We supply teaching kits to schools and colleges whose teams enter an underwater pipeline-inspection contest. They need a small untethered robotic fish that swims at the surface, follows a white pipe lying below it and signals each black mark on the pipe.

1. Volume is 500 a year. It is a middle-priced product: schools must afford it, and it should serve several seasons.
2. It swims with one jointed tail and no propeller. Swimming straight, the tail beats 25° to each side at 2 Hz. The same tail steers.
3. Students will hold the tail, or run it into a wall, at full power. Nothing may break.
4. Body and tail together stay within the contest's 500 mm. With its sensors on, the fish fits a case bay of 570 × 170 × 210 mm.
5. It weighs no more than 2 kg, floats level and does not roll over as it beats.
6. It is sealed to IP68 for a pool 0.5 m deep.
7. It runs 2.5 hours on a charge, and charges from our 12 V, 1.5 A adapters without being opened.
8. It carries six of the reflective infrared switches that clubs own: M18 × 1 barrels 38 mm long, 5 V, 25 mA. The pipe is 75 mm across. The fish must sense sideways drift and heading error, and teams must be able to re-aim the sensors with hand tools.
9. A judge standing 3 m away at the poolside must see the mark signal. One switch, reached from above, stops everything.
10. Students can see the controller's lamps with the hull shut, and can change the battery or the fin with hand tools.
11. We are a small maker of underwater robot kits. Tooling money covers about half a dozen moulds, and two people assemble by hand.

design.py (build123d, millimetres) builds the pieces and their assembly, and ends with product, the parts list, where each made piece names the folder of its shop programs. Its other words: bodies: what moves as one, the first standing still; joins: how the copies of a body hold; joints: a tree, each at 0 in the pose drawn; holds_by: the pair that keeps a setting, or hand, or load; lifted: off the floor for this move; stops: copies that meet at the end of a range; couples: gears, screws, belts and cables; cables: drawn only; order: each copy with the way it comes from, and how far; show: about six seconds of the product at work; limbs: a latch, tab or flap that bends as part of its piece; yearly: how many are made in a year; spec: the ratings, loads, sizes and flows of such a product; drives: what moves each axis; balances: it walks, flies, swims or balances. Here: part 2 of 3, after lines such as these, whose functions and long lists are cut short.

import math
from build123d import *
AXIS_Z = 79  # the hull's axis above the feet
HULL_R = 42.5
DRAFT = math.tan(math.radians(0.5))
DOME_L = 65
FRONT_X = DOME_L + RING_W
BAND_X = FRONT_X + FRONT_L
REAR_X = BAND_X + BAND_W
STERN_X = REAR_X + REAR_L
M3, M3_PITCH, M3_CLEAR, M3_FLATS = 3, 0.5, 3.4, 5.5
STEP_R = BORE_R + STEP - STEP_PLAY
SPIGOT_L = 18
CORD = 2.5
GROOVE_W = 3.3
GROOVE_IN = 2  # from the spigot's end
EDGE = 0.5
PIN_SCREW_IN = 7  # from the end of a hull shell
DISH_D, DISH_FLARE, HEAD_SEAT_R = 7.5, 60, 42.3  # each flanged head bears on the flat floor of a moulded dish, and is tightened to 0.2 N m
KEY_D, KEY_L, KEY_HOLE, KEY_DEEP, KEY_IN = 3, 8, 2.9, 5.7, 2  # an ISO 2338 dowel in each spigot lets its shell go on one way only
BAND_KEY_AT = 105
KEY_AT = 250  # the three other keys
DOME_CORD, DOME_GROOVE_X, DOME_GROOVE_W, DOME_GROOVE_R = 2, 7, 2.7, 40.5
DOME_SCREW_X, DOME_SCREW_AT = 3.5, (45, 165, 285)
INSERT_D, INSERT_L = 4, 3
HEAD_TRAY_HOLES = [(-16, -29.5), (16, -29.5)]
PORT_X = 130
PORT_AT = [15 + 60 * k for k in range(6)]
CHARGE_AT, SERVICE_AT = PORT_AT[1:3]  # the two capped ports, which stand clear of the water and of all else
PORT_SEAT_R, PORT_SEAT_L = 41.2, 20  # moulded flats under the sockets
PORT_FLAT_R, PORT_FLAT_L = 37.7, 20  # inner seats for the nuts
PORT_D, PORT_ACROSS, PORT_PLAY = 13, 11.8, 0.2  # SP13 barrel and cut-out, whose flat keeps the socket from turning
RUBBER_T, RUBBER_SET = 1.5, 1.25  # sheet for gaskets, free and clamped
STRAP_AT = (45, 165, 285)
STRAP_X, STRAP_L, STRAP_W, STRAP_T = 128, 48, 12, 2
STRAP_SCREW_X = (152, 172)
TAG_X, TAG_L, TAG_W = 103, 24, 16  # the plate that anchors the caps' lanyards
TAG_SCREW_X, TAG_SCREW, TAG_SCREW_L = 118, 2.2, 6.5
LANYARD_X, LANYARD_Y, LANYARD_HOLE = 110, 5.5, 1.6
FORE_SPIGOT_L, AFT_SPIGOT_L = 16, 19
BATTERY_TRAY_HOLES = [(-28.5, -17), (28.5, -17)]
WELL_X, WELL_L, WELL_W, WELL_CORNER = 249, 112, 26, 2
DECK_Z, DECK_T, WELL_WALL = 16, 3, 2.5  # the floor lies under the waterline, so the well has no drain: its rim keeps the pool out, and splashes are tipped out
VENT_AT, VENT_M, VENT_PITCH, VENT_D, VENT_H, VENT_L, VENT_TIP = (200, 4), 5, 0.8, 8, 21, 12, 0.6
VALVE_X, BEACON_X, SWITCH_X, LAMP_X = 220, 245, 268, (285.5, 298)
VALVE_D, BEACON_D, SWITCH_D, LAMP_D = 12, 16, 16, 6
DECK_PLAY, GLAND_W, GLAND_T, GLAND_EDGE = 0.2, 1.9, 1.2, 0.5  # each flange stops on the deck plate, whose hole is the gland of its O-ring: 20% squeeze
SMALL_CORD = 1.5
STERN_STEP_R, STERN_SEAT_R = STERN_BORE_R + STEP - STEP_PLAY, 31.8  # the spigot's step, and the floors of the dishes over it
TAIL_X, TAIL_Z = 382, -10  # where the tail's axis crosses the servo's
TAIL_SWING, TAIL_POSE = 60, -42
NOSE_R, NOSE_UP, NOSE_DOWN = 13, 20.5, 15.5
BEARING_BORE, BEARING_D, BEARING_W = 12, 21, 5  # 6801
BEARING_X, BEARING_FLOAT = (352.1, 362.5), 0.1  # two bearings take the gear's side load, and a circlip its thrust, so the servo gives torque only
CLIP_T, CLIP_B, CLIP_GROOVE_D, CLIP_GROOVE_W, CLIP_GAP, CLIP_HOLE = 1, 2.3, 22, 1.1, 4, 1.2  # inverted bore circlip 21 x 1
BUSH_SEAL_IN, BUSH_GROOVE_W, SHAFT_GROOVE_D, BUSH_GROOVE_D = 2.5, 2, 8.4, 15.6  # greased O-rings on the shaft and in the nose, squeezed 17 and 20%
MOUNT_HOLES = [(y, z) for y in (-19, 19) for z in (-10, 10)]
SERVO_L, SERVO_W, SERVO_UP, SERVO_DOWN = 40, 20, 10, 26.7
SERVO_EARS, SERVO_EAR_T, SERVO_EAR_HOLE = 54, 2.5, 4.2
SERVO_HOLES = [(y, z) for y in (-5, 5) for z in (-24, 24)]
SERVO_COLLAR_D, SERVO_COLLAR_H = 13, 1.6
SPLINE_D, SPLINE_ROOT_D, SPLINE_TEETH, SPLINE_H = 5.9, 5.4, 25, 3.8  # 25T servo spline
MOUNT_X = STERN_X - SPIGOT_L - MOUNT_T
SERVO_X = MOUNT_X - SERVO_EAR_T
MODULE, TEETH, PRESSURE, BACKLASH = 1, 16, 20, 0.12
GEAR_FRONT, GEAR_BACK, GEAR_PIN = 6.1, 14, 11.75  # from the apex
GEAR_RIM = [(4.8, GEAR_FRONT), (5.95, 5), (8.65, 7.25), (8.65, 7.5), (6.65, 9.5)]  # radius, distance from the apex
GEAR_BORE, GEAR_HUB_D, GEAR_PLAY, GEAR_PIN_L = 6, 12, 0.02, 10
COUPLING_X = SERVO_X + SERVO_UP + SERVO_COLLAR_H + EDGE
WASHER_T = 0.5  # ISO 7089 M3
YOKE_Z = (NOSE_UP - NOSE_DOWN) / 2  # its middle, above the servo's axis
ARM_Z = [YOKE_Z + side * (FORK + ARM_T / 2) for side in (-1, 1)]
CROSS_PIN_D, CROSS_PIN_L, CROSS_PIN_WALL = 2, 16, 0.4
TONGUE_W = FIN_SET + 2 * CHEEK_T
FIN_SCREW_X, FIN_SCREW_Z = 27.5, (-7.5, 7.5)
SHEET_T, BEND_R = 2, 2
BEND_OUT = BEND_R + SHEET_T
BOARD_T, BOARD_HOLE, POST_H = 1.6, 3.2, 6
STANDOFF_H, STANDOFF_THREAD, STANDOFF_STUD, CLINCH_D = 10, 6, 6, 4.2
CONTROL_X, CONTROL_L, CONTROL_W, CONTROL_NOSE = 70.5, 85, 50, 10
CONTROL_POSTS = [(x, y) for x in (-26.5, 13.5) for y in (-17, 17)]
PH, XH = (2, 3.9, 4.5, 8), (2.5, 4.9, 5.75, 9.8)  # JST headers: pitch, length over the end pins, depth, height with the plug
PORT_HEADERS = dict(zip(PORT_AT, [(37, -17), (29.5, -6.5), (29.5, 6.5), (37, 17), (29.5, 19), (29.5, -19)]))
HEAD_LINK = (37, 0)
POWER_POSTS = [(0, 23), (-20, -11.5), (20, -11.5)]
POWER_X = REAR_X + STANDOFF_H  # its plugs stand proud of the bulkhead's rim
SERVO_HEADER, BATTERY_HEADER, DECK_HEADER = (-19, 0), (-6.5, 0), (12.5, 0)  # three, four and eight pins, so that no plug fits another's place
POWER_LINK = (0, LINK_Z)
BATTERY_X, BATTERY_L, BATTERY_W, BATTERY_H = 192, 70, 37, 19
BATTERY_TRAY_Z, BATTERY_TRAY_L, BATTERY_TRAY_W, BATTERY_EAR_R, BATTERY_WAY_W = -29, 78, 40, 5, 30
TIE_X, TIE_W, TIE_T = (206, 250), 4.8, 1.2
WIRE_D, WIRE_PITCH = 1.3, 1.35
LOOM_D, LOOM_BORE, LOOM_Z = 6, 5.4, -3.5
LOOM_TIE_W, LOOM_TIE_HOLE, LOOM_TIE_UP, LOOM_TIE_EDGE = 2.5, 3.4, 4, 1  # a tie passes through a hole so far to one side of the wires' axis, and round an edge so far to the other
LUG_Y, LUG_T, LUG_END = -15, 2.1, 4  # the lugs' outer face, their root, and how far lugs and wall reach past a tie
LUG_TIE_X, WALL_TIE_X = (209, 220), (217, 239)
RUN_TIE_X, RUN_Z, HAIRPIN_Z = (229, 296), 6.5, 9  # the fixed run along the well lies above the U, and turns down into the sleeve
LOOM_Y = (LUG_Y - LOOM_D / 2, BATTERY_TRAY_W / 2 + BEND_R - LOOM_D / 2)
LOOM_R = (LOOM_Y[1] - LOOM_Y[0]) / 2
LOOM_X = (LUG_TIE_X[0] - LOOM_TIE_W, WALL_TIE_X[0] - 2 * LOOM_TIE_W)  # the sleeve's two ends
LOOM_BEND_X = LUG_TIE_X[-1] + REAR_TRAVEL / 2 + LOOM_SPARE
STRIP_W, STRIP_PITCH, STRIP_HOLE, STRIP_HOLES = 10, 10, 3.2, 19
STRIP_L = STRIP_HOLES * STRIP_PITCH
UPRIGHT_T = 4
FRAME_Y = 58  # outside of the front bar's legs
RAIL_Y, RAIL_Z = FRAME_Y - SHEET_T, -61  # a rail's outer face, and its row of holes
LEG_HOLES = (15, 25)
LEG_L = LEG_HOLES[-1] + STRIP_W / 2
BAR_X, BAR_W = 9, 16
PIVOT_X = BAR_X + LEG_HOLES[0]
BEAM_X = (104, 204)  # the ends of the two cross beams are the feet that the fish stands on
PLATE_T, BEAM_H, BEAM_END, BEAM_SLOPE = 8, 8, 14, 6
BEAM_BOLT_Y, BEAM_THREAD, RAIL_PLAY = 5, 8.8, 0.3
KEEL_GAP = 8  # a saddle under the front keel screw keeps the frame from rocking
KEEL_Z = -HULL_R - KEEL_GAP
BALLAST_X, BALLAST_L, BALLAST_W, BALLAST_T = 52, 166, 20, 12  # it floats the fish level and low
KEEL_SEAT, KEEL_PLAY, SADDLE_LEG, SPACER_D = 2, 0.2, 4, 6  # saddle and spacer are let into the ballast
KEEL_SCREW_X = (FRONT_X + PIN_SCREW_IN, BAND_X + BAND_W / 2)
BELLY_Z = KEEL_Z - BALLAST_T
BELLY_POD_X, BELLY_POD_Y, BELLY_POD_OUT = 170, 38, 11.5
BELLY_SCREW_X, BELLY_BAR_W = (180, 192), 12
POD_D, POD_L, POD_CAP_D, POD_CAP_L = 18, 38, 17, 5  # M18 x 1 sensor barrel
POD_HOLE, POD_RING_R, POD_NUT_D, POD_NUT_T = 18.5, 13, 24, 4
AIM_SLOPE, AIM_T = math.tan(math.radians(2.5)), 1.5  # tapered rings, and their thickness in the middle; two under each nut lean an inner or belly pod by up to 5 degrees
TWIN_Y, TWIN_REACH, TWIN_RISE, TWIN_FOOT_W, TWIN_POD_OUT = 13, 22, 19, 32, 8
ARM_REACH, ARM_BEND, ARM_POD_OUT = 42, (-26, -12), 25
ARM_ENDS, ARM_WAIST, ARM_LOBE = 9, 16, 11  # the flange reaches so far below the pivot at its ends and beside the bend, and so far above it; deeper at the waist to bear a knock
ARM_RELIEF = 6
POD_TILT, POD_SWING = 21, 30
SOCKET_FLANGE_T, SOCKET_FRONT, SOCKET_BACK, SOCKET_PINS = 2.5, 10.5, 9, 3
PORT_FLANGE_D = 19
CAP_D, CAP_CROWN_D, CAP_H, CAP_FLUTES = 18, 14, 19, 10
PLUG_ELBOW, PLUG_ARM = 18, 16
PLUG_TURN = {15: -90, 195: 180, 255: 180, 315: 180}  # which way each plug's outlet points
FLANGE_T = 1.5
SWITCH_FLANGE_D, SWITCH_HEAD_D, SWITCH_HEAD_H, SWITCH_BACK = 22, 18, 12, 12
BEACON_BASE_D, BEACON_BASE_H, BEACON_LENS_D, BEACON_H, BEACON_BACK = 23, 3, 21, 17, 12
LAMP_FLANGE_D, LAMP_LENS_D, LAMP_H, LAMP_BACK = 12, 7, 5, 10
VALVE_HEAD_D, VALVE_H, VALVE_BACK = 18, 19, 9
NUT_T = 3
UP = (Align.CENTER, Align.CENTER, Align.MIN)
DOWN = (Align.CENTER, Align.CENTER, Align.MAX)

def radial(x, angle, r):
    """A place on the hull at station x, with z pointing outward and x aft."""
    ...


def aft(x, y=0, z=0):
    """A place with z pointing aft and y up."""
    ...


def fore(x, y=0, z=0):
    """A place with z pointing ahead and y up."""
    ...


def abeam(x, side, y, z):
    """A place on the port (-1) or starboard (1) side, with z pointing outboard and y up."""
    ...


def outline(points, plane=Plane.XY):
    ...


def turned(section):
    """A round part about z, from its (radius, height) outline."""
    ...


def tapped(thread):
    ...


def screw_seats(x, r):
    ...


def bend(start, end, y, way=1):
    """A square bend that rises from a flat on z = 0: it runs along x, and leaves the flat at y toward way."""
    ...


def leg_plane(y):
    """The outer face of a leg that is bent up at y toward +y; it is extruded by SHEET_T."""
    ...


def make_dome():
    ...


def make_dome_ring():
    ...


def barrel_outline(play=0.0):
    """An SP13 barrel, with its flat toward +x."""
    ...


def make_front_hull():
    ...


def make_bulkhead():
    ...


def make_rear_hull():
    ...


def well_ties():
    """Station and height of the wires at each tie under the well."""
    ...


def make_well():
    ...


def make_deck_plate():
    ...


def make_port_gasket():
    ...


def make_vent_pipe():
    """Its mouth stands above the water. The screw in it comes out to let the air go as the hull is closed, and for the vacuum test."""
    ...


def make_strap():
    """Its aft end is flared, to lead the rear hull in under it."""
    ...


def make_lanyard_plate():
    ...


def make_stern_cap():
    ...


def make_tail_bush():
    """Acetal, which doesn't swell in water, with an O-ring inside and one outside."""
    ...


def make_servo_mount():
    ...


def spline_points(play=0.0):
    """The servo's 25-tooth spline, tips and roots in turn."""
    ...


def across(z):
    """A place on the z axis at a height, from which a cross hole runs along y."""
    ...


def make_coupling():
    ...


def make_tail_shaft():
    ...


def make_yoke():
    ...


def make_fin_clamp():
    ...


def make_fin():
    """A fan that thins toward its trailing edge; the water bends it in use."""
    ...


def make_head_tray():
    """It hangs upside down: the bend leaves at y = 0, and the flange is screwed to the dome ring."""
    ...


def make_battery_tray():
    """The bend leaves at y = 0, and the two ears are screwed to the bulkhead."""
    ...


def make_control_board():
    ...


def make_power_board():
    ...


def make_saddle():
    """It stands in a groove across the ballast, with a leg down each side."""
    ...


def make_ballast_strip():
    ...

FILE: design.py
def beam_blank():
    """A cross beam seen from astern, with the middle of its top at the origin; a rail is let into each end."""
    rail, foot, inner = RAIL_Z - BELLY_Z, -AXIS_Z - BELLY_Z, RAIL_Y - BEAM_END
    top, step = rail + STRIP_W / 2, rail - STRIP_W / 2 - RAIL_PLAY
    half = [(inner - BEAM_SLOPE, 0), (inner, top), (RAIL_Y - SHEET_T, top), (RAIL_Y - SHEET_T, step), (RAIL_Y, step), (RAIL_Y, foot), (inner, foot), (inner - BEAM_SLOPE, -BEAM_H)]
    with BuildSketch() as blank:
        add(outline([*[(-y, z) for y, z in half], *half[::-1]]))
        fillet([v for v in blank.vertices() if abs(v.X) <= inner], 4)
    return blank.sketch


def beam_holes():
    """Where the two bolts to the ballast come out, and where the four tapped holes in the ends begin."""
    ends = ((RAIL_Y - SHEET_T, RAIL_Z - BELLY_Z), (RAIL_Y, RAIL_Z - STRIP_PITCH - BELLY_Z))
    return ([Pos(side * BEAM_BOLT_Y, 0, PLATE_T / 2) * Rot(-90, 0, 0) for side in (-1, 1)],
            [Pos(side * y, z, PLATE_T / 2) * Rot(0, side * 90, 0) for y, z in ends for side in (-1, 1)])


def make_cross_beam():
    bolts, ends = beam_holes()
    with BuildPart() as beam:
        extrude(beam_blank(), PLATE_T, (0, 0, 1))
        with Locations(*bolts):
            Hole(M3_CLEAR / 2, BEAM_H)
        with Locations(*ends):
            add(tapped(BEAM_THREAD), mode=Mode.SUBTRACT)
    return beam.part


def perforated_strip(thickness):
    """The first hole is the origin."""
    with BuildPart() as strip:
        with BuildSketch():
            with Locations(((STRIP_L - STRIP_PITCH) / 2, 0)):
                RectangleRounded(STRIP_L, STRIP_W, 2)
                with GridLocations(STRIP_PITCH, 0, STRIP_HOLES, 1):
                    Circle(STRIP_HOLE / 2, mode=Mode.SUBTRACT)
        extrude(amount=thickness)
    return strip.part


def make_rail():
    return perforated_strip(SHEET_T)


def make_upright():
    return perforated_strip(UPRIGHT_T)


def make_front_bar():
    flat = FRAME_Y - BEND_OUT
    with BuildPart() as bar:
        with BuildSketch():
            Rectangle(BAR_W, 2 * flat)
            with Locations((0, -STRIP_PITCH), (0, STRIP_PITCH)):
                Circle(M3_CLEAR / 2, mode=Mode.SUBTRACT)
        extrude(amount=SHEET_T)
        for side in (-1, 1):
            add(bend(-BAR_W / 2, BAR_W / 2, side * flat, side))
            with BuildSketch(Plane.XZ.offset(-side * FRAME_Y)):
                with Locations((0, (BEND_OUT + LEG_L) / 2)):
                    leg = Rectangle(BAR_W, LEG_L - BEND_OUT)
                fillet(leg.vertices().group_by(Axis.Y)[-1], 4)
                with Locations(*[(0, z) for z in LEG_HOLES]):
                    Circle(M3_CLEAR / 2, mode=Mode.SUBTRACT)
            extrude(amount=side * SHEET_T)
    return bar.part


def make_twin_bracket():
    """The foot lies on the front bar; the shelf carries the two inner pods."""
    half = TWIN_FOOT_W / 2
    with BuildPart() as bracket:
        with BuildSketch():
            with Locations((0, (TWIN_RISE - STRIP_W / 2) / 2)):
                foot = Rectangle(TWIN_FOOT_W, TWIN_RISE + STRIP_W / 2)
            fillet(foot.vertices().group_by(Axis.Y)[0], 2)
            with Locations((-STRIP_PITCH, 0), (STRIP_PITCH, 0)):
                Circle(STRIP_HOLE / 2, mode=Mode.SUBTRACT)
        extrude(amount=SHEET_T)
        add(bend(-half, half, TWIN_RISE))
        with BuildSketch(leg_plane(TWIN_RISE)):
            with Locations((0, BEND_OUT)):
                Rectangle(TWIN_FOOT_W, TWIN_REACH - BEND_OUT, align=(Align.CENTER, Align.MIN))
            with Locations((0, TWIN_REACH)):
                SlotCenterToCenter(2 * TWIN_Y, 2 * POD_RING_R)
            with Locations((-TWIN_Y, TWIN_REACH), (TWIN_Y, TWIN_REACH)):
                Circle(POD_HOLE / 2, mode=Mode.SUBTRACT)
        extrude(amount=SHEET_T)
    return bracket.part


def make_port_pod_arm():
    """It tilts about the origin; a second screw in the curved slot clamps it and ends its travel."""
    start, end = ARM_BEND
    lobe, notch = STRIP_PITCH + STRIP_W / 2 + 1, end + ARM_RELIEF
    with BuildPart() as arm:
        with BuildSketch() as flange:
            add(outline([(start, 0), (start, -ARM_ENDS), (end, -ARM_WAIST), (notch, -ARM_WAIST), (lobe, -ARM_ENDS), (lobe, ARM_LOBE), (3, ARM_LOBE),
                         (notch, SHEET_T), (notch, -SHEET_T / 2), (end, -SHEET_T / 2), (end, 0)]))
            fillet([v for v in flange.vertices() if abs(v.Y) >= ARM_ENDS], 4)
            Circle(STRIP_HOLE / 2, mode=Mode.SUBTRACT)
            with BuildLine(mode=Mode.PRIVATE) as path:
                CenterArc((0, 0), STRIP_PITCH, POD_TILT - POD_SWING, 2 * POD_SWING)
            SlotArc(path.edge(), STRIP_HOLE, mode=Mode.SUBTRACT)
        extrude(amount=SHEET_T)
        add(bend(start, end, 0))
        with BuildSketch(leg_plane(0)):
            with Locations(((end - ARM_REACH) / 2, BEND_OUT)):
                neck = Rectangle(end + ARM_REACH, SHEET_T + POD_RING_R - BEND_OUT, align=(Align.CENTER, Align.MIN))
            fillet(neck.vertices().group_by(Axis.Y)[-1].sort_by(Axis.X)[-1], 4)
            with Locations((-ARM_REACH, SHEET_T)):
                Circle(POD_RING_R)
                Circle(POD_HOLE / 2, mode=Mode.SUBTRACT)
        extrude(amount=SHEET_T)
    return arm.part


def make_starboard_pod_arm():
    with BuildPart() as arm:
        add(mirror(make_port_pod_arm(), Plane.YZ, mode=Mode.PRIVATE))
    return arm.part


def make_belly_bracket():
    """The origin lies between the two pods."""
    tongue, bar = (x - BELLY_POD_X for x in BELLY_SCREW_X)
    with BuildPart() as bracket:
        with BuildSketch():
            with Locations((bar, 0)):
                RectangleRounded(BELLY_BAR_W, 2 * BELLY_POD_Y + BELLY_BAR_W, 4)
            with Locations(((bar + tongue) / 2, 0)):
                SlotCenterToCenter(bar - tongue, BELLY_BAR_W - 1)
            with Locations(*[(bar / 2, side * BELLY_POD_Y) for side in (-1, 1)]):
                Rectangle(bar, BELLY_BAR_W)
            with Locations(*[(0, side * BELLY_POD_Y) for side in (-1, 1)]):
                Circle(POD_RING_R)
                Circle(POD_HOLE / 2, mode=Mode.SUBTRACT)
            with Locations((tongue, 0), (bar, 0)):
                Circle(M3_CLEAR / 2, mode=Mode.SUBTRACT)
        extrude(amount=SHEET_T)
    return bracket.part


def make_aim_ring():
    """Its flat face lies on z = 0, and its thick side is toward +x."""
    r, reach, height = POD_NUT_D / 2, POD_NUT_D, 2 * AIM_T
    with BuildPart() as ring:
        add(turned([(POD_HOLE / 2, 0), (r, 0), (r - height * DRAFT, height), (POD_HOLE / 2 + height * DRAFT, height)]))
        extrude(outline([(-reach, -1), (reach, -1), (reach, AIM_T + reach * AIM_SLOPE), (-reach, AIM_T - reach * AIM_SLOPE)], Plane.XZ), reach, both=True, mode=Mode.INTERSECT)
    return ring.part


# Bought parts


def sleeve(bore, d, length):
    return turned([(bore / 2, 0), (d / 2, 0), (d / 2, length), (bore / 2, length)])


def shank(length):
    return [(0, -length), (1.15, -length), (M3 / 2, 0.35 - length)]


def make_button_screw(length):  # ISO 7380 M3
    with BuildPart() as screw:
        with BuildSketch(Plane.XZ):
            with BuildLine():
                Polyline((1.3, 1.65), (0, 1.65), *shank(length), (M3 / 2, 0), (2.85, 0), (2.85, 0.25))
                ThreePointArc((2.85, 0.25), (2.2, 1.1), (1.3, 1.65))
            make_face()
        revolve(axis=Axis.Z)
        with BuildSketch(Plane.XY.offset(1.65)):
            RegularPolygon(1, 6, major_radius=False)
        extrude(amount=-1.2, mode=Mode.SUBTRACT)
    return screw.part


def make_flanged_screw(length):  # ISO 7380-2 M3
    with BuildPart() as screw:
        add(make_button_screw(length))
        add(sleeve(M3, 6.9, 0.7))
    return screw.part


def make_dowel():  # ISO 2338
    with BuildPart() as dowel:
        Cylinder(KEY_D / 2, KEY_L, align=UP)
        chamfer(dowel.edges().filter_by(GeomType.CIRCLE), 0.3)
    return dowel.part


def make_tapping_screw():
    r = TAG_SCREW / 2
    with BuildPart() as screw:
        add(turned([(0, -TAG_SCREW_L), (0.2, -TAG_SCREW_L), (r, 1.7 - TAG_SCREW_L), (r, 0), (2.1, 0), (2.1, 1), (1.4, 1.8), (0, 1.8)]))
        with Locations((0, 0, 1.8)), PolarLocations(0, 2, angular_range=180):
            Box(2.2, 0.5, 1, align=DOWN, mode=Mode.SUBTRACT)
    return screw.part


def make_panel_nut(d, pitch, flats, height):
    r, lead_in, rise = d / 2, 0.2 * pitch, 0.052 * flats
    with BuildPart() as nut:
        add(turned([(r + lead_in, 0), (0.58 * flats, 0), (0.58 * flats, height - rise), (0.49 * flats, height), (r + lead_in, height), (r, height - lead_in), (r, lead_in)]))
        with BuildSketch():
            RegularPolygon(flats / 2, 6, major_radius=False)
        extrude(amount=height, mode=Mode.INTERSECT)
    return nut.part


def make_lock_nut():  # ISO 10511 M3
    with BuildPart() as nut:
        with BuildSketch():
            RegularPolygon(M3_FLATS / 2, 6, major_radius=False, rotation=30)
            Circle(M3 / 2, mode=Mode.SUBTRACT)
        extrude(amount=2.4)
        add(turned([(M3 / 2, 2.4), (2.6, 2.4), (2.6, 3.4), (2.2, 4), (M3 / 2, 4)]))
    return nut.part


def make_standoff():
    neck = 1.5 * M3_PITCH
    with BuildPart() as standoff:
        Cylinder(0.59 * M3_FLATS, STANDOFF_H, align=UP)
        chamfer(standoff.edges().filter_by(GeomType.CIRCLE), 0.08 * M3_FLATS)
        with BuildSketch():
            RegularPolygon(M3_FLATS / 2, 6, major_radius=False, rotation=30)
        extrude(amount=STANDOFF_H, mode=Mode.INTERSECT)
        with Locations((0, 0, STANDOFF_H)):
            Cylinder(M3 / 2, STANDOFF_THREAD, align=DOWN, mode=Mode.SUBTRACT)
        Cylinder(M3 / 2 - 0.65 * M3_PITCH, neck, align=DOWN)
        with Locations((0, 0, -neck)):
            Cylinder(M3 / 2, STANDOFF_STUD - neck, align=DOWN)
        chamfer(standoff.edges().group_by(Axis.Z)[0], 0.6 * M3_PITCH)
    return standoff.part


def make_insert():
    return turned([(M3 / 2, -INSERT_L), (INSERT_D / 2, -INSERT_L), (INSERT_D / 2, 0), (M3 / 2, 0)])


def make_o_ring(bore, cord):
    with BuildPart() as ring:
        Torus((bore + cord) / 2, cord / 2)
    return ring.part


def tooth_gap():
    """The room between two teeth of a mitre gear, about +x: spherical involutes, drawn toward the apex."""
    pitch_cone, cone_distance = math.pi / 4, MODULE * TEETH / math.sqrt(2)
    base = math.asin(math.sin(pitch_cone) * math.cos(math.radians(PRESSURE)))
    root, past_tip = pitch_cone - math.atan(1.25 * MODULE / cone_distance), pitch_cone + math.atan(1.25 * MODULE / cone_distance)

    def unwound(cone):
        return math.acos(min(math.cos(cone) / math.cos(base), 1)) / math.sin(base) - math.acos(min(math.tan(base) / math.tan(cone), 1))

    def corner(cone, side, h):
        half = (math.pi / 2 + BACKLASH / 2 / MODULE) / TEETH + unwound(max(cone, base)) - unwound(pitch_cone)
        return h * math.tan(cone) * math.cos(half), side * h * math.tan(cone) * math.sin(half)

    with BuildPart() as gap:
        for h in (GEAR_FRONT - 2, GEAR_RIM[-1][1] + 1):
            with BuildSketch(Plane.XY.offset(-h)):
                with BuildLine():
                    for side in (-1, 1):
                        Spline(*[corner(base + (past_tip - base) * k / 4, side, h) for k in range(5)])
                    Polyline(corner(base, -1, h), corner(root, -1, h), corner(root, 1, h), corner(base, 1, h))
                    Line(corner(past_tip, -1, h), corner(past_tip, 1, h))
                make_face()
        loft(ruled=True)
    return gap.part


def make_mitre_gear():
    """A stock gear; the apex is the origin, and the teeth look up."""
    bore, hub = GEAR_BORE / 2, GEAR_HUB_D / 2
    section = [(bore, GEAR_FRONT), *GEAR_RIM, (hub, GEAR_RIM[-1][1]), (hub, GEAR_BACK), (bore, GEAR_BACK)]
    with BuildPart() as gear:
        add(turned([(r, -h) for r, h in section]))
        with PolarLocations(0, TEETH):
            add(tooth_gap(), mode=Mode.SUBTRACT)
        with Locations(across(-GEAR_PIN)):
            Hole(CROSS_PIN_D / 2, GEAR_HUB_D)
    return gear.part


def make_spring_pin(length):  # ISO 8752
    with BuildPart() as pin:
        Cylinder(CROSS_PIN_D / 2, length)
        chamfer(pin.edges().filter_by(GeomType.CIRCLE), CROSS_PIN_WALL / 2)
        Hole(CROSS_PIN_D / 2 - CROSS_PIN_WALL)
        with Locations((CROSS_PIN_D / 2, 0, 0)):
            Box(CROSS_PIN_D, 0.24, length, mode=Mode.SUBTRACT)
    return pin.part


def make_circlip():
    """Its lugs point outward, so it bears on the bearing's outer ring only."""
    outer = CLIP_GROOVE_D / 2
    with BuildPart() as clip:
        with BuildSketch():
            Circle(outer)
            Circle(outer - CLIP_B, mode=Mode.SUBTRACT)
            Rectangle(CLIP_GAP, outer, align=(Align.CENTER, Align.MIN), mode=Mode.SUBTRACT)
            with PolarLocations(outer - CLIP_B + CLIP_HOLE - 0.2, 2, 70, 80):
                Circle(CLIP_HOLE / 2, mode=Mode.SUBTRACT)
        extrude(amount=CLIP_T)
    return clip.part


def make_servo_case():
    """The ears' underside lies on z = 0, the output's axis is z, and the case reaches toward +y."""
    mid = -TAIL_Z
    with BuildPart() as case:
        with BuildSketch(Plane.XY.offset(-SERVO_DOWN)):
            with Locations((0, mid)):
                RectangleRounded(SERVO_W, SERVO_L, 1)
        extrude(amount=SERVO_DOWN + SERVO_UP)
        with BuildSketch():
            with Locations((0, mid)):
                RectangleRounded(SERVO_W, SERVO_EARS, 3)
                with Locations(*SERVO_HOLES):
                    Circle(SERVO_EAR_HOLE / 2, mode=Mode.SUBTRACT)
        extrude(amount=SERVO_EAR_T)
        with BuildSketch(Plane.XY.offset(SERVO_UP)):
            Circle(SERVO_COLLAR_D / 2)
            with Locations((0, 8)):
                Circle(5)
        extrude(amount=SERVO_COLLAR_H)
        with Locations((0, 0, SERVO_UP + SERVO_COLLAR_H)):
            Hole(SPLINE_D / 2 + 0.04, 6)
    return case.part


def make_servo_output():
    collar = SERVO_UP + SERVO_COLLAR_H
    with BuildPart() as output:
        with Locations((0, 0, collar + 0.2)):
            Cylinder(SPLINE_D / 2, 6.1, align=DOWN)
        extrude(outline(spline_points(), Plane.XY.offset(collar)), SPLINE_H, (0, 0, 1))
    return output.part


def make_socket():
    """A sealed round panel socket; its flange seats on z = 0."""
    r, flange = PORT_D / 2, PORT_FLANGE_D / 2
    with BuildPart() as socket:
        add(turned([(0, 0), (flange, 0), (flange, SOCKET_FLANGE_T), (r, SOCKET_FLANGE_T), (r, SOCKET_FRONT), (r - 1.5, SOCKET_FRONT), (r - 1.5, SOCKET_FRONT - 5), (0, SOCKET_FRONT - 5)]))
        extrude(barrel_outline(), -SOCKET_BACK)
        Cylinder(r - 2.5, SOCKET_BACK + SOCKET_PINS, align=DOWN)
        with Locations((0, r - 1.5, SOCKET_FRONT)):
            Box(1.5, 1.5, 5, align=DOWN)  # the key
    return socket.part


def make_cap():
    low = SOCKET_FLANGE_T + EDGE
    with BuildPart() as cap:
        add(turned([(PORT_D / 2, low), (CAP_D / 2, low), (CAP_D / 2, SOCKET_FRONT), (CAP_CROWN_D / 2, CAP_H), (0, CAP_H), (0, SOCKET_FRONT), (PORT_D / 2, SOCKET_FRONT)]))
        fillet(cap.faces().sort_by(Axis.Z)[-1].edges(), 3.5)
        with Locations((0, 0, low)), PolarLocations(CAP_D / 2 + 0.4, CAP_FLUTES):
            Cylinder(1, CAP_H, align=UP, mode=Mode.SUBTRACT)
    return cap.part


def make_plug():
    """The elbow of an angled plug; its outlet points along +x."""
    with BuildPart() as plug:
        with Locations((0, 0, SOCKET_FRONT)):
            Cylinder(6.5, PLUG_ELBOW + 5.5 - SOCKET_FRONT, align=UP)
            Cylinder(PORT_D / 2 - 2.4, 4.5, align=DOWN)
        fillet(plug.faces().sort_by(Axis.Z)[-1].edges(), 2)
        with BuildSketch(Plane.YZ):
            with Locations((0, PLUG_ELBOW)):
                SlotOverall(9, 7)
        extrude(amount=PLUG_ARM)
    return plug.part


def make_plug_ring():
    low = SOCKET_FLANGE_T + EDGE
    with BuildPart() as ring:
        add(turned([(PORT_D / 2, low), (9, low), (9, SOCKET_FRONT + 2), (8, SOCKET_FRONT + 3), (PORT_D / 2, SOCKET_FRONT + 3)]))
        with Locations((0, 0, low)), PolarLocations(9.4, 12):
            Cylinder(1, SOCKET_FRONT - 2, align=UP, mode=Mode.SUBTRACT)
    return ring.part


def make_switch():
    r, flange = SWITCH_HEAD_D / 2, SWITCH_FLANGE_D / 2
    return turned([(0, -SWITCH_BACK), (SWITCH_D / 2, -SWITCH_BACK), (SWITCH_D / 2, 0), (flange, 0), (flange, FLANGE_T), (r, FLANGE_T), (r, SWITCH_HEAD_H - 1),
                   (r - 1, SWITCH_HEAD_H), (5.5, SWITCH_HEAD_H), (5.5, SWITCH_HEAD_H - 3), (0, SWITCH_HEAD_H - 3)])


def make_switch_button():
    return turned([(0, SWITCH_HEAD_H - 3), (5.45, SWITCH_HEAD_H - 3), (5.45, SWITCH_HEAD_H + 1), (4.5, SWITCH_HEAD_H + 2), (0, SWITCH_HEAD_H + 2)])


def make_lamp_housing(barrel, back, flange, height):
    return turned([(0, -back), (barrel / 2, -back), (barrel / 2, 0), (flange / 2, 0), (flange / 2, height), (0, height)])


def make_lens(d, low, high):
    with BuildPart() as lens:
        with Locations((0, 0, low)):
            Cylinder(d / 2, high - low, align=UP)
        fillet(lens.faces().sort_by(Axis.Z)[-1].edges(), 3)
    return lens.part


def make_relief_valve():
    r = VALVE_HEAD_D / 2
    with BuildPart() as valve:
        add(turned([(0, 0), (VALVE_D / 4, 0), (VALVE_D / 4, -VALVE_BACK), (VALVE_D / 2, -VALVE_BACK), (VALVE_D / 2, 0), (r, 0), (r, VALVE_H), (0, VALVE_H)]))
        fillet(valve.faces().sort_by(Axis.Z)[-1].edges(), 3.5)
        with Locations(*[Rot(0, 0, turn) * abeam(0, 1, r, VALVE_H - 6) for turn in range(45, 360, 90)]):
            Hole(1.5, 3)
    return valve.part


def make_pod():
    """An infrared switch that looks along -z through two lenses."""
    with BuildPart() as pod:
        Cylinder(POD_D / 2, POD_L, align=UP)
        chamfer(pod.edges().sort_by(Axis.Z)[0], EDGE)
        with Locations((0, -4), (0, 4)):
            Hole(3, 1)
    return pod.part


def make_pod_cap():
    with BuildPart() as cap:
        with Locations((0, 0, POD_L)):
            Cylinder(POD_CAP_D / 2, POD_CAP_L, align=UP)
        fillet(cap.faces().sort_by(Axis.Z)[-1].edges(), 1.5)
    return cap.part


def make_pod_lamp():
    with BuildPart() as lamp:
        with Locations((0, -5, POD_L + POD_CAP_L)):
            Cylinder(1.75, 2, align=UP)
        fillet(lamp.faces().sort_by(Axis.Z)[-1].edges(), 1.2)
    return lamp.part


def make_pod_nut():
    with BuildPart() as nut:
        with BuildSketch():
            Circle(POD_NUT_D / 2)
            Circle(POD_D / 2, mode=Mode.SUBTRACT)
            with PolarLocations(POD_NUT_D / 2 + 1.3, 12):
                Circle(2, mode=Mode.SUBTRACT)
        extrude(amount=POD_NUT_T)
    return nut.part


def make_header(pins, pitch, ends, depth, height):
    """A keyed header with the lead's plug in it; the pins lie in a row along x."""
    length = (pins - 1) * pitch + ends
    with BuildPart() as header:
        Box(length, depth, height - 2.5, align=UP)
        Box(length - 1.2, depth - 1.2, height, align=UP)
    return header.part


def make_battery():
    with BuildPart() as pack:
        with BuildSketch(Plane.YZ):
            with Locations((0, BATTERY_H / 2)):
                SlotOverall(BATTERY_W, BATTERY_H)
        extrude(amount=BATTERY_L)
    return pack.part


def tie(inside, width, head):
    """A cable tie drawn tight round an outline, with its head at a point of it."""
    with BuildPart() as band:
        with BuildSketch():
            offset(inside, TIE_T, mode=Mode.ADD)
            with Locations(head):
                Rectangle(5, 5)
            add(inside, mode=Mode.SUBTRACT)
        extrude(amount=width / 2, both=True)
    return band.part


def make_battery_tie():
    """Round the tray, the pack, and the pack's four wires on top of it."""
    top = BATTERY_H + SHEET_T
    with BuildSketch() as bundle:
        with Locations((0, top / 2)):
            both = Rectangle(BATTERY_W, top)
        fillet(both.vertices().group_by(Axis.Y)[-1], BATTERY_H / 2)
        with Locations((0, top)):
            Trapezoid(12 * WIRE_PITCH, WIRE_PITCH, math.degrees(math.atan(1 / 4)), align=(Align.CENTER, Align.MIN))
    return tie(bundle.sketch, TIE_W, (BATTERY_W / 2 + 2, SHEET_T + 6))


def make_loom_tie():
    """Round the wires, which lie on the origin, and a lug or wall to their right."""
    r = LOOM_D / 2
    back = r + SHEET_T
    touch = -math.atan2(LOOM_TIE_EDGE, back) - math.acos(r / math.hypot(back, LOOM_TIE_EDGE))
    low = (r * math.cos(touch), r * math.sin(touch))
    with BuildSketch() as bundle:
        with BuildLine():
            Polyline(low, (back, -LOOM_TIE_EDGE), (back, r), (0, r))
            ThreePointArc((0, r), (-r, 0), low)
        make_face()
    return tie(bundle.sketch, LOOM_TIE_W, (-back, 0))


def make_loom_sleeve():
    """As it lies in the closed hull; the origin is the middle of its bend."""
    port, starboard = (x - LOOM_BEND_X for x in LOOM_X)
    with BuildPart() as braid:
        with BuildLine() as path:
            Line((port, -LOOM_R), (0, -LOOM_R))
            CenterArc((0, 0), LOOM_R, -90, 180)
            Line((0, LOOM_R), (starboard, LOOM_R))
        with BuildSketch(Plane.YZ.offset(port)):
            with Locations((-LOOM_R, 0)):
                Circle(LOOM_D / 2)
                Circle(LOOM_BORE / 2, mode=Mode.SUBTRACT)
        sweep(path=path.wire())
    return braid.part


def make_lead_tie():
    """Round a rail, whose inner face lies on x = 0, and the coiled leads outboard of it."""
    with BuildSketch() as bundle:
        add(outline([(0, -STRIP_W / 2), (SHEET_T, -STRIP_W / 2), (18, 3), (20, 17), (5, 17), (0, STRIP_W / 2)]))
        fillet([v for v in bundle.vertices() if v.X > SHEET_T + 1], 5)
    return tie(bundle.sketch, 3.6, (20.5, 10))


# Where everything sits

HULL = Pos(0, 0, AXIS_Z)
FLIP = Rot(180, 0, 0)
TAIL = HULL * Pos(TAIL_X, 0, TAIL_Z) * Rot(0, 0, TAIL_POSE)
YOKE = TAIL * Pos(0, 0, YOKE_Z)
DRIVE_TURN = Rot(0, 0, TAIL_POSE + 180 / TEETH)  # half a pitch on, so that a tooth meets a gap
CONTROL = HULL * Pos(CONTROL_X, 0, POST_H)
POWER = HULL * aft(POWER_X)
PORTS = {a: HULL * radial(PORT_X, a, PORT_SEAT_R + RUBBER_SET) for a in PORT_AT}
PLUGS = {a: PORTS[a] * Rot(0, 0, turn) for a, turn in PLUG_TURN.items()}
# The foot of each key: dome ring, both sides of the bulkhead, stern cap
KEYS = [HULL * radial(x, angle, r - KEY_DEEP) for x, angle, r in ((FRONT_X + KEY_IN, KEY_AT, STEP_R), (BAND_X - KEY_IN, BAND_KEY_AT, STEP_R),
                                                                  (REAR_X + KEY_IN, KEY_AT, STEP_R), (STERN_X - KEY_IN, KEY_AT, STERN_STEP_R))]
BUSHES = [HULL * Pos(TAIL_X, 0, TAIL_Z + NOSE_UP), HULL * Pos(TAIL_X, 0, TAIL_Z - NOSE_DOWN) * FLIP]
SIDES = (-1, 1)


def deck(x, y=0):
    return HULL * Pos(x, y, DECK_Z + GLAND_T)


def on_drive(x):
    return HULL * aft(x, 0, TAIL_Z) * DRIVE_TURN


def on_control(spot):
    return CONTROL * Pos(*spot, BOARD_T) * Rot(0, 0, 90)


def on_power(spot):
    return POWER * Pos(*spot, BOARD_T)


def tilted(side):
    """An outer pod's frame at its pivot: z is the pod's axis."""
    return HULL * Pos(PIVOT_X, side * FRAME_Y, RAIL_Z) * Rot(0, POD_TILT, 0)


DECK_NUT = Pos(0, 0, -GLAND_T - DECK_T) * FLIP * Rot(0, 0, 30)
DECK_RING = Pos(0, 0, -GLAND_T / 2)
GEAR_PINS = [on_drive(TAIL_X) * across(-GEAR_PIN), TAIL * across(GEAR_PIN)]
LINK_HEADERS = [on_control(HEAD_LINK), POWER * Pos(*POWER_LINK) * FLIP]
# Each pod's shelf (its underside), and how far the pod stands out below it: outer pair, inner pair, belly pair
SHELVES = [*[(tilted(s) * Pos(-ARM_REACH, s * SHEET_T, BEND_R), ARM_POD_OUT) for s in SIDES],
           *[(HULL * Pos(BAR_X - TWIN_REACH, s * TWIN_Y, RAIL_Z + TWIN_RISE + BEND_R), TWIN_POD_OUT) for s in SIDES],
           *[(HULL * Pos(BELLY_POD_X, s * BELLY_POD_Y, BELLY_Z - SHEET_T), BELLY_POD_OUT) for s in SIDES]]
PODS = [shelf * Pos(0, 0, -out) for shelf, out in SHELVES]
AIM_PAIR = (Pos(0, 0, 0), Pos(0, 0, 2 * AIM_T) * Rot(0, 180, 0))  # thick side to thin side, so that the pod hangs straight
# Screws with lock nuts: where the head bears, and the stack that it clamps
SHORT_BOLTS = [(HULL * fore(BAR_X - SHEET_T, s * STRIP_PITCH, RAIL_Z), 2 * SHEET_T) for s in SIDES]
LONG_BOLTS = [(HULL * abeam(x, s, FRAME_Y + SHEET_T, RAIL_Z), 3 * SHEET_T) for x in (PIVOT_X, PIVOT_X + STRIP_PITCH) for s in SIDES]
BALLAST_BOLTS = [(HULL * Pos(x, s * BEAM_BOLT_Y, BELLY_Z - BEAM_H) * FLIP, KEEL_Z - BELLY_Z + BEAM_H) for x in BEAM_X for s in SIDES]
BELLY_BOLTS = [(HULL * Pos(x, 0, KEEL_Z), KEEL_Z - BELLY_Z + SHEET_T) for x in BELLY_SCREW_X]
FIN_BOLTS = [(YOKE * abeam(FIN_SCREW_X, -1, TONGUE_W / 2, z), TONGUE_W) for z in FIN_SCREW_Z]
BOLTS = [*SHORT_BOLTS, *LONG_BOLTS, *BALLAST_BOLTS, *BELLY_BOLTS, *FIN_BOLTS]
# Screws into the beams' ends: through the rails in front, through uprights and rails behind
BEAM_SCREWS = [HULL * abeam(BEAM_X[0], s, RAIL_Y, RAIL_Z) for s in SIDES]
UPRIGHT_SCREWS = [HULL * abeam(BEAM_X[1], s, RAIL_Y + UPRIGHT_T, z) for z in (RAIL_Z, RAIL_Z - STRIP_PITCH) for s in SIDES]
LEAD_TIE_X = 90

if __name__ == "__main__":
    screw5, screw6, screw8, screw10, screw12, screw16, screw20, screw25, screw30 = (make_button_screw(n) for n in (5, 6, 8, 10, 12, 16, 20, 25, 30))
    flanged10, dowel, lock_nut, washer = make_flanged_screw(10), make_dowel(), make_lock_nut(), sleeve(3.2, 7, WASHER_T)
    gear, gear_pin, cross_pin, bush = make_mitre_gear(), make_spring_pin(GEAR_PIN_L), make_spring_pin(CROSS_PIN_L), make_tail_bush()
    inner_ring, outer_ring = sleeve(BEARING_BORE, 14.9, BEARING_W), sleeve(15.3, BEARING_D, BEARING_W)
    strap, gasket, rail, upright, beam = make_strap(), make_port_gasket(), make_rail(), make_upright(), make_cross_beam()
    socket, socket_nut, cap, plug, plug_ring = make_socket(), make_panel_nut(PORT_D, 1, 16, NUT_T), make_cap(), make_plug(), make_plug_ring()
    lamp, lens = make_lamp_housing(LAMP_D, LAMP_BACK, LAMP_FLANGE_D, FLANGE_T), make_lens(LAMP_LENS_D, FLANGE_T, LAMP_H)

    lamp_nut, switch_nut = make_panel_nut(LAMP_D, 0.75, 8, 2), make_panel_nut(SWITCH_D, 1, 19, 2.5)
    lamp_ring, switch_ring, shaft_ring, bush_ring = (make_o_ring(bore, SMALL_CORD) for bore in (LAMP_D, SWITCH_D, 5.5, 15.5))
    pod, pod_cap, pod_lamp, pod_nut, aim_ring = make_pod(), make_pod_cap(), make_pod_lamp(), make_pod_nut(), make_aim_ring()
    ph4, ph8 = make_header(4, *PH), make_header(8, *PH)
    hull_ring, standoff, clinch = make_o_ring(74, CORD), make_standoff(), sleeve(M3, CLINCH_D, POST_H + SHEET_T)
    insert, battery_tie, loom_tie, lead_tie = make_insert(), make_battery_tie(), make_loom_tie(), make_lead_tie()
    groove = GROOVE_IN + GROOVE_W / 2
    assembly = Compound(children=[
        HULL * Pos(BAND_X, 0, 0) * make_bulkhead(),  # Bulkhead-1
        HULL * make_dome(),  # Dome-1
        HULL * Pos(DOME_L, 0, 0) * make_dome_ring(),  # Dome ring-1
        HULL * Pos(FRONT_X, 0, 0) * make_front_hull(),  # Front hull-1
        HULL * Pos(REAR_X, 0, 0) * make_rear_hull(),  # Rear hull-1
        HULL * Pos(WELL_X, 0, 0) * make_well(),  # Well-1
        HULL * Pos(STERN_X, 0, 0) * make_stern_cap(),  # Stern cap-1
        HULL * aft(DOME_L + DOME_GROOVE_X + DOME_GROOVE_W / 2) * make_o_ring(77, DOME_CORD),  # Dome O-ring-1
        *[HULL * aft(x) * hull_ring for x in (FRONT_X + SPIGOT_L - groove, BAND_X - FORE_SPIGOT_L + groove, REAR_X + AFT_SPIGOT_L - groove)],  # Hull O-ring
        HULL * aft(STERN_X - SPIGOT_L + groove) * make_o_ring(53, CORD),  # Stern O-ring-1
        *[place * dowel for place in KEYS],  # Key pin
        *[HULL * radial(DOME_L + DOME_SCREW_X, a, HULL_R) * insert for a in DOME_SCREW_AT],  # Ring insert
        *[HULL * radial(DOME_L + DOME_SCREW_X, a, HULL_R) * screw5 for a in DOME_SCREW_AT],  # Dome screw
        *[HULL * seat * flanged10 for seat in screw_seats(FRONT_X + PIN_SCREW_IN, HEAD_SEAT_R)],  # Head screw
        *[HULL * seat * flanged10 for seat in screw_seats(STERN_X - PIN_SCREW_IN, STERN_SEAT_R)],  # Stern screw
        *[HULL * radial(STRAP_X, a, HULL_R) * strap for a in STRAP_AT],  # Strap
        *[HULL * radial(STRAP_SCREW_X[0], a, HULL_R + STRAP_T) * screw12 for a in STRAP_AT],  # Front strap screw
        *[HULL * radial(STRAP_SCREW_X[1], a, HULL_R + STRAP_T) * screw12 for a in STRAP_AT],  # Rear strap screw
        HULL * radial(TAG_X, STRAP_AT[0], HULL_R) * make_lanyard_plate(),  # Lanyard plate-1
        HULL * radial(TAG_SCREW_X, STRAP_AT[0], HULL_R + STRAP_T) * make_tapping_screw(),  # Lanyard screw-1
        *[place * Pos(0, 0, -RUBBER_SET) * gasket for place in PORTS.values()],  # Port gasket
        *[PORTS[a] * socket for a in PLUGS],  # Port socket
        PORTS[CHARGE_AT] * socket,  # Charge socket-1
        PORTS[SERVICE_AT] * socket,  # Service socket-1
        *[HULL * radial(PORT_X, a, PORT_FLAT_R) * FLIP * socket_nut for a in PORT_AT],  # Port nut
        PORTS[CHARGE_AT] * cap,  # Charge cap-1
        PORTS[SERVICE_AT] * cap,  # Port cap-1
        *[place * plug for place in PLUGS.values()],  # Sensor plug
        *[place * plug_ring for place in PLUGS.values()],  # Plug ring
        HULL * Pos(WELL_X, 0, DECK_Z) * make_deck_plate(),  # Deck plate-1
        deck(*VENT_AT) * DECK_RING * make_o_ring(VENT_M, SMALL_CORD),  # Vent O-ring-1
        deck(*VENT_AT) * make_vent_pipe(),  # Vent pipe-1
        deck(*VENT_AT) * Pos(0, 0, VENT_H) * washer,  # Vent washer-1
        deck(*VENT_AT) * Pos(0, 0, VENT_H + WASHER_T) * screw6,  # Vent screw-1
        deck(VALVE_X) * DECK_RING * make_o_ring(VALVE_D, SMALL_CORD),  # Valve O-ring-1
        deck(VALVE_X) * make_relief_valve(),  # Relief valve-1
        deck(VALVE_X) * DECK_NUT * make_panel_nut(VALVE_D, 1, 14, 2),  # Valve nut-1
        *[deck(x) * DECK_RING * switch_ring for x in (BEACON_X, SWITCH_X)],  # Deck O-ring
        deck(BEACON_X) * make_lamp_housing(BEACON_D, BEACON_BACK, BEACON_BASE_D, BEACON_BASE_H),  # Mark beacon-1
        deck(BEACON_X) * make_lens(BEACON_LENS_D, BEACON_BASE_H, BEACON_H),  # Beacon lens-1
        deck(SWITCH_X) * make_switch(),  # Main switch-1
        deck(SWITCH_X) * make_switch_button(),  # Switch button-1
        *[deck(x) * DECK_NUT * switch_nut for x in (BEACON_X, SWITCH_X)],  # Deck nut
        *[deck(x) * DECK_RING * lamp_ring for x in LAMP_X],  # Lamp O-ring
        *[deck(x) * lamp for x in LAMP_X],  # Deck lamp
        *[deck(x) * lens for x in LAMP_X],  # Lamp lens
        *[deck(x) * DECK_NUT * lamp_nut for x in LAMP_X],  # Lamp nut
        HULL * Location(Plane((FRONT_X + SPIGOT_L - BEND_R, 0, 0), (0, 1, 0), (0, 0, -1))) * make_head_tray(),  # Head tray-1
        *[HULL * aft(FRONT_X + SPIGOT_L + SHEET_T, y, z) * screw8 for y, z in HEAD_TRAY_HOLES],  # Tray screw
        *[CONTROL * Pos(x, y, -POST_H - SHEET_T) * clinch for x, y in CONTROL_POSTS],  # Clinch standoff
        CONTROL * make_control_board(),  # Control board-1
        *[CONTROL * Pos(x, y, BOARD_T) * screw5 for x, y in CONTROL_POSTS],  # Board screw
        *[on_control(PORT_HEADERS[a]) * ph4 for a in PLUGS],  # Four-pin header
        on_control(PORT_HEADERS[CHARGE_AT]) * make_header(2, *PH),  # Charge header-1
        on_control(PORT_HEADERS[SERVICE_AT]) * make_header(5, *PH),  # Service header-1
        *[place * ph8 for place in LINK_HEADERS],  # Link header
        *[POWER * Pos(y, z, -STANDOFF_H) * standoff for y, z in POWER_POSTS],  # Standoff
        POWER * make_power_board(),  # Power board-1
        *[on_power(spot) * screw5 for spot in POWER_POSTS],  # Board screw
        on_power(BATTERY_HEADER) * make_header(4, *XH),  # Battery header-1
        on_power(SERVO_HEADER) * make_header(3, *XH),  # Servo header-1
        on_power(DECK_HEADER) * make_header(8, *XH),  # Deck header-1
        HULL * Pos(REAR_X + AFT_SPIGOT_L + BEND_OUT, 0, BATTERY_TRAY_Z) * Rot(0, 0, 90) * make_battery_tray(),  # Battery tray-1
        *[HULL * aft(REAR_X + AFT_SPIGOT_L + SHEET_T, y, z) * screw8 for y, z in BATTERY_TRAY_HOLES],  # Tray screw
        HULL * Pos(BATTERY_X, 0, BATTERY_TRAY_Z + SHEET_T) * make_battery(),  # Battery-1
        *[HULL * aft(x, 0, BATTERY_TRAY_Z) * battery_tie for x in TIE_X],  # Battery tie
        HULL * Pos(LOOM_BEND_X, LOOM_Y[0] + LOOM_R, LOOM_Z) * make_loom_sleeve(),  # Loom sleeve-1
        *[HULL * aft(x, LOOM_Y[0], z) * loom_tie for x, z in well_ties()],  # Loom tie
        *[HULL * aft(x, LOOM_Y[1], LOOM_Z) * FLIP * loom_tie for x in WALL_TIE_X],  # Loom tie
        HULL * aft(MOUNT_X) * make_servo_mount(),  # Servo mount-1
        *[HULL * fore(MOUNT_X, y, z) * screw10 for y, z in MOUNT_HOLES],  # Mount screw
        HULL * aft(SERVO_X, 0, TAIL_Z) * make_servo_case(),  # Servo case-1
        *[HULL * fore(SERVO_X, y, z) * washer for y, z in SERVO_HOLES],  # Servo washer
        *[HULL * fore(SERVO_X - WASHER_T, y, z) * screw6 for y, z in SERVO_HOLES],  # Servo screw
        on_drive(SERVO_X) * make_servo_output(),  # Servo output-1
        on_drive(COUPLING_X) * make_coupling(),  # Coupling-1
        *[on_drive(x) * inner_ring for x in BEARING_X],  # Bearing inner ring
        *[HULL * aft(x, 0, TAIL_Z) * outer_ring for x in BEARING_X],  # Bearing outer ring
        HULL * aft(BEARING_X[0] - CLIP_T, 0, TAIL_Z) * make_circlip(),  # Circlip-1
        on_drive(TAIL_X) * gear,  # Mitre gear-1
        TAIL * Rot(0, 180, 0) * gear,  # Mitre gear-2
        *[place * gear_pin for place in GEAR_PINS],  # Gear pin
        TAIL * make_tail_shaft(),  # Tail shaft-1
        *[place * bush for place in BUSHES],  # Tail bush
        *[place * Pos(0, 0, -BUSH_SEAL_IN) * shaft_ring for place in BUSHES],  # Shaft O-ring
        *[place * Pos(0, 0, -BUSH_SEAL_IN) * bush_ring for place in BUSHES],  # Bush O-ring
        YOKE * make_yoke(),  # Yoke-1
        *[TAIL * across(z) * cross_pin for z in ARM_Z],  # Cross pin
        YOKE * make_fin(),  # Fin-1
        YOKE * Pos(0, TONGUE_W / 2, 0) * Rot(90, 0, 0) * make_fin_clamp(),  # Fin clamp-1
        *[place * screw16 for place, _ in FIN_BOLTS],  # Fin screw
        HULL * aft(KEEL_SCREW_X[0] - PLATE_T / 2, 0, KEEL_Z - KEEL_SEAT) * make_saddle(),  # Saddle-1
        HULL * Pos(KEEL_SCREW_X[1], 0, KEEL_Z - KEEL_SEAT) * sleeve(3.2, SPACER_D, KEEL_GAP + KEEL_SEAT),  # Keel spacer-1
        HULL * Pos(BALLAST_X, 0, BELLY_Z) * make_ballast_strip(),  # Ballast strip-1
        *[HULL * Pos(x, 0, BELLY_Z) * FLIP * screw30 for x in KEEL_SCREW_X],  # Keel screw
        *[HULL * aft(x - PLATE_T / 2, 0, BELLY_Z) * beam for x in BEAM_X],  # Cross beam
        HULL * Pos(BAR_X, 0, RAIL_Z) * Rot(0, 90, 0) * make_front_bar(),  # Front bar-1
        *[HULL * Pos(PIVOT_X, s * (RAIL_Y - SHEET_T / 2) + SHEET_T / 2, RAIL_Z) * Rot(90, 0, 0) * rail for s in SIDES],  # Rail
        *[HULL * abeam(BEAM_X[1], s, RAIL_Y, RAIL_Z - STRIP_PITCH) * Rot(0, 0, 90) * upright for s in SIDES],  # Upright
        *[place * screw10 for place in BEAM_SCREWS],  # Beam screw
        *[place * screw12 for place in UPRIGHT_SCREWS],  # Upright screw
        HULL * fore(BAR_X, 0, RAIL_Z) * make_twin_bracket(),  # Twin bracket-1
        tilted(-1) * abeam(0, -1, 0, 0) * make_port_pod_arm(),  # Port pod arm-1
        tilted(1) * abeam(0, 1, 0, 0) * make_starboard_pod_arm(),  # Starboard pod arm-1
        HULL * Pos(BELLY_POD_X, 0, BELLY_Z - SHEET_T) * make_belly_bracket(),  # Belly bracket-1
        *[place * screw10 for place, _ in SHORT_BOLTS],  # Short frame screw
        *[place * screw12 for place, _ in LONG_BOLTS],  # Long frame screw
        *[place * screw25 for place, _ in BALLAST_BOLTS],  # Ballast screw
        *[place * screw20 for place, _ in BELLY_BOLTS],  # Belly screw
        *[place * Pos(0, 0, -stack) * FLIP * lock_nut for place, stack in BOLTS],  # Lock nut
        *[place * pod for place in PODS],  # Infrared pod
        *[place * pod_cap for place in PODS],  # Pod cap
        *[place * pod_lamp for place in PODS],  # Pod lamp
        *[shelf * Pos(0, 0, SHEET_T + (k > 1) * 2 * AIM_T) * pod_nut for k, (shelf, _) in enumerate(SHELVES)],  # Pod nut
        *[shelf * FLIP * Pos(0, 0, (k > 1) * 2 * AIM_T) * pod_nut for k, (shelf, _) in enumerate(SHELVES)],  # Pod nut
        *[shelf * face * turn * aim_ring for shelf, _ in SHELVES[2:] for face in (Pos(0, 0, SHEET_T), FLIP) for turn in AIM_PAIR],  # Aim ring
        *[HULL * Pos(LEAD_TIE_X, 0, RAIL_Z) * Rot(0, 0, turn) * aft(0, RAIL_Y - SHEET_T) * lead_tie for turn in (180, 0)],  # Lead tie
    ])


# Leads; with their plugs in, the head draws off 50 mm, and the rear hull right off the battery tray

LOOP_X, LOOP_R, LOOP_TURN = 151, 23, 26
WIRE_BEND = 4  # three diameters
DECK_LOW = DECK_Z + GLAND_T - SWITCH_BACK - WIRE_BEND  # the deck's wires cross to port above the loom
# Where each wire lies in the sleeve's port leg, inboard and up: nine round two
RING_PLACES = [((LOOM_BORE - WIRE_D) / 2 * math.cos(turn), (LOOM_BORE - WIRE_D) / 2 * math.sin(turn)) for turn in (math.radians(10 + 40 * k) for k in range(9))]
SERVO_PLACES = RING_PLACES[2:5]
DECK_PLACES = [*RING_PLACES[:2], RING_PLACES[8], (WIRE_PITCH / 2, 0), RING_PLACES[7], (-WIRE_PITCH / 2, 0), RING_PLACES[6], RING_PLACES[5]]


def spot(place, x=0, y=0, z=0):
    """A point given in a part's own frame."""
    return (place * Pos(x, y, z)).position


def at(x, y, z):
    return spot(HULL, x, y, z)


def lead(d, finish, corners, first="hull", widest=12):
    """A lead along straight runs from corner to corner, with bends as wide as the runs allow, up to widest diameters; it starts on the body first."""
    runs = [b - a for a, b in zip(corners, corners[1:])]
    halves = [0, *(math.tan(math.radians(a.get_angle(b)) / 2) for a, b in zip(runs, runs[1:])), 0]
    fits = [run.length / max(a + b, 1e-6) for run, a, b in zip(runs, halves, halves[1:])]
    way = [(corners[0], runs[0])]
    for k in range(1, len(corners) - 1):
        reach = min(fits[k - 1], fits[k], widest * d) * halves[k]
        way += [(corners[k] - runs[k - 1].normalized() * reach, runs[k - 1]), (corners[k] + runs[k].normalized() * reach, runs[k])]
    way.append((corners[-1], runs[-1]))
    way = [way[0], *(b for a, b in zip(way, way[1:-1]) if min((b[0] - a[0]).length, (b[0] - way[-1][0]).length) > 0.2), way[-1]]
    return {"d": d, "finish": finish, "through": [[first if k == 0 else "hull", [round(v, 2) for v in p], [round(v, 3) for v in t.normalized()]] for k, (p, t) in enumerate(way)]}


def sensor_lead(pod, corners, angle, outlet=0.0, first="hull"):
    """From a pod's cap to the outlet of its plug."""
    top = POD_L + POD_CAP_L
    ends = [spot(PLUGS[angle], PLUG_ARM + run, outlet, PLUG_ELBOW) for run in (corners[-1], 0)]
    return lead(3.5, "black rubber", [spot(PODS[pod], z=top), spot(PODS[pod], z=top + corners[0]), *[at(*c) for c in corners[1:-1]], *ends], first)


def port_lead(angle, way, corners):
    """From a port's solder pins, round a loop that lies astern and turns one way or the other, to its header on the control board."""
    end, back = spot(on_control(PORT_HEADERS[angle]), z=PH[3]), angle + way * LOOP_TURN
    loop = [spot(HULL * radial(x, a, LOOP_R)) for x, a in ((PORT_X, angle), (LOOP_X, angle), (LOOP_X, back), (PORT_X - 4, back))]
    return lead(1.6, "grey plastic", [spot(PORTS[angle], z=-SOCKET_BACK - SOCKET_PINS), *loop, *[at(*c) for c in corners], end + Vector(0, 0, 8), end])


def pin(header, pins, k):
    """Where wire k leaves a plug on the power board."""
    return spot(on_power(header), (k - (pins - 1) / 2) * XH[0], 0, XH[3])


def loom_wire(finish, start, place, end):
    """From its corners start through the tie on the run, down into the sleeve and round its U, and on by the corners end to a plug."""
    inboard, up = place
    port, starboard, z = LOOM_Y[0] + inboard, LOOM_Y[1] - inboard, LOOM_Z + up
    hairpin, apex = LOOM_X[0] - (HAIRPIN_Z - LOOM_Z) / 2 + up, LOOM_BEND_X + LOOM_R - inboard
    corners = [(RUN_TIE_X[0] - LUG_END, port, RUN_Z - up), (LUG_TIE_X[0] + LUG_END, port, HAIRPIN_Z - up), (hairpin, port, HAIRPIN_Z - up), (hairpin, port, z),
               (apex, port, z), (apex, starboard, z), (LOOM_X[1], starboard, z), (LOOM_X[1] - 7, starboard, z)]
    return lead(WIRE_D, finish, [*[at(*c) for c in (*start, *corners)], *end], widest=16)


def deck_wire(k, x, back):
    """Wire k of the deck's eight, from a terminal of the fitting at x."""
    (inboard, up), end = DECK_PLACES[k], pin(DECK_HEADER, 8, k)
    x, y, z = x + (k % 2 - 0.5) * XH[0], LOOM_Y[0] + inboard, RUN_Z - up
    rise = x - 2 * LUG_END if x > RUN_TIE_X[1] else x  # the aft lamp's pair keeps low until it is past the lug
    start = [(x, 0, DECK_Z + GLAND_T - back), (x, 0, DECK_LOW), (rise, -2 * WIRE_BEND, DECK_LOW), (rise - 6, y, z), (rise - 12, y, z)]
    return loom_wire(("red plastic", "black plastic")[k % 2], start, DECK_PLACES[k], [end + Vector(5, 0, 0), end])


def servo_wire(k, finish):
    """Up the servo's port side and through the aft tie; it crosses to its plug above the other wires."""
    (inboard, up), end = SERVO_PLACES[k], pin(SERVO_HEADER, 3, k)
    x, y, z, low = SERVO_X - SERVO_DOWN + 5 - k * WIRE_PITCH, LOOM_Y[0] + inboard, RUN_Z - up, -SERVO_L / 2
    turn = end + Vector(WIRE_BEND + 1 + (2 - k) * WIRE_PITCH, 0, 0)
    start = [(x, 0, low), (x, 0, low - WIRE_BEND), (x, y, low - WIRE_BEND), (x, y, z), (RUN_TIE_X[1] + LUG_END, y, z)]
    return loom_wire(finish, start, SERVO_PLACES[k], [at(LOOM_X[1] - 12, LOOM_Y[1] - inboard - 2, 2 + up), Vector(turn.X + 4, 0, turn.Z + 3), turn, end])


def battery_wire(k, finish):
    """From the protection board at the pack's aft end, and back along the pack under its ties."""
    end, x, y, z = pin(BATTERY_HEADER, 4, k), BATTERY_X + BATTERY_L, (k - 1.5) * WIRE_PITCH, BATTERY_TRAY_Z + SHEET_T + BATTERY_H / 2
    top = z + (BATTERY_H + WIRE_PITCH) / 2
    corners = [(x, y, z), (x + 6, y, z), (x + 6, y, top), (TIE_X[0] - TIE_W, y, top), (BATTERY_X + 4, y, top)]
    return lead(WIRE_D, finish, [*[at(*c) for c in corners], end + Vector(3, 0, 0), end])


def lanyard(side, angle, x=LANYARD_X):
    """From the anchor plate round the hull to the foot of a cap or plug."""
    r, start = HULL_R + 1, HULL * radial(LANYARD_X, STRAP_AT[0], HULL_R)
    first, last = STRAP_AT[0] + side * 18, angle - side * 6
    steps = max(round(abs(last - first) / 15), 0)
    round_hull = [spot(HULL * radial(x, first + (last - first) * k / max(steps, 1), r + (k == 0) * 2)) for k in range(steps + 1)]
    return lead(0.7, "black", [spot(start, 0, side * LANYARD_Y, 1), spot(start, 0, side * LANYARD_Y, 4.5), *round_hull,
                               spot(PORTS[angle], -15, 0, 5), spot(PORTS[angle], -9, 0, 5)])


def copies(piece, *numbers):
    return [f"{piece}-{n}" for n in numbers]


def put(names, way=None, travel=20, **more):
    """A step of the assembly; way is a direction."""
    step = {"put": [names] if isinstance(names, str) else list(names), **more}
    if way is not None:
        way = spot(way, z=1) - spot(way) if isinstance(way, Location) else way
        step.update({"from": [round(v, 4) for v in way], "travel": travel})
    return step


def thread(male, d, pitch, low, high):
    return {"male": male, "d": d, "pitch": pitch, "from": [0, 0, low], "to": [0, 0, high]}


def made(folder, material, finish, **more):
    return {"folder": folder, "material": material, "finish": finish, **more}


def bought(name, material, finish, grams, *threads, **more):
    return {"bought": name, "material": material, "finish": finish, "grams": grams, **({"threads": list(threads)} if threads else {}), **more}


def stainless(name, finish="stainless steel"):
    return {"bought": name, "material": "stainless steel 316", "finish": finish}


def o_ring(size):
    return {"bought": f"ORING {size}", "material": "rubber NBR", "finish": "black rubber"}


AHEAD, ASTERN, ABOVE, BELOW = (-1, 0, 0), (1, 0, 0), (0, 0, 1), (0, 0, -1)
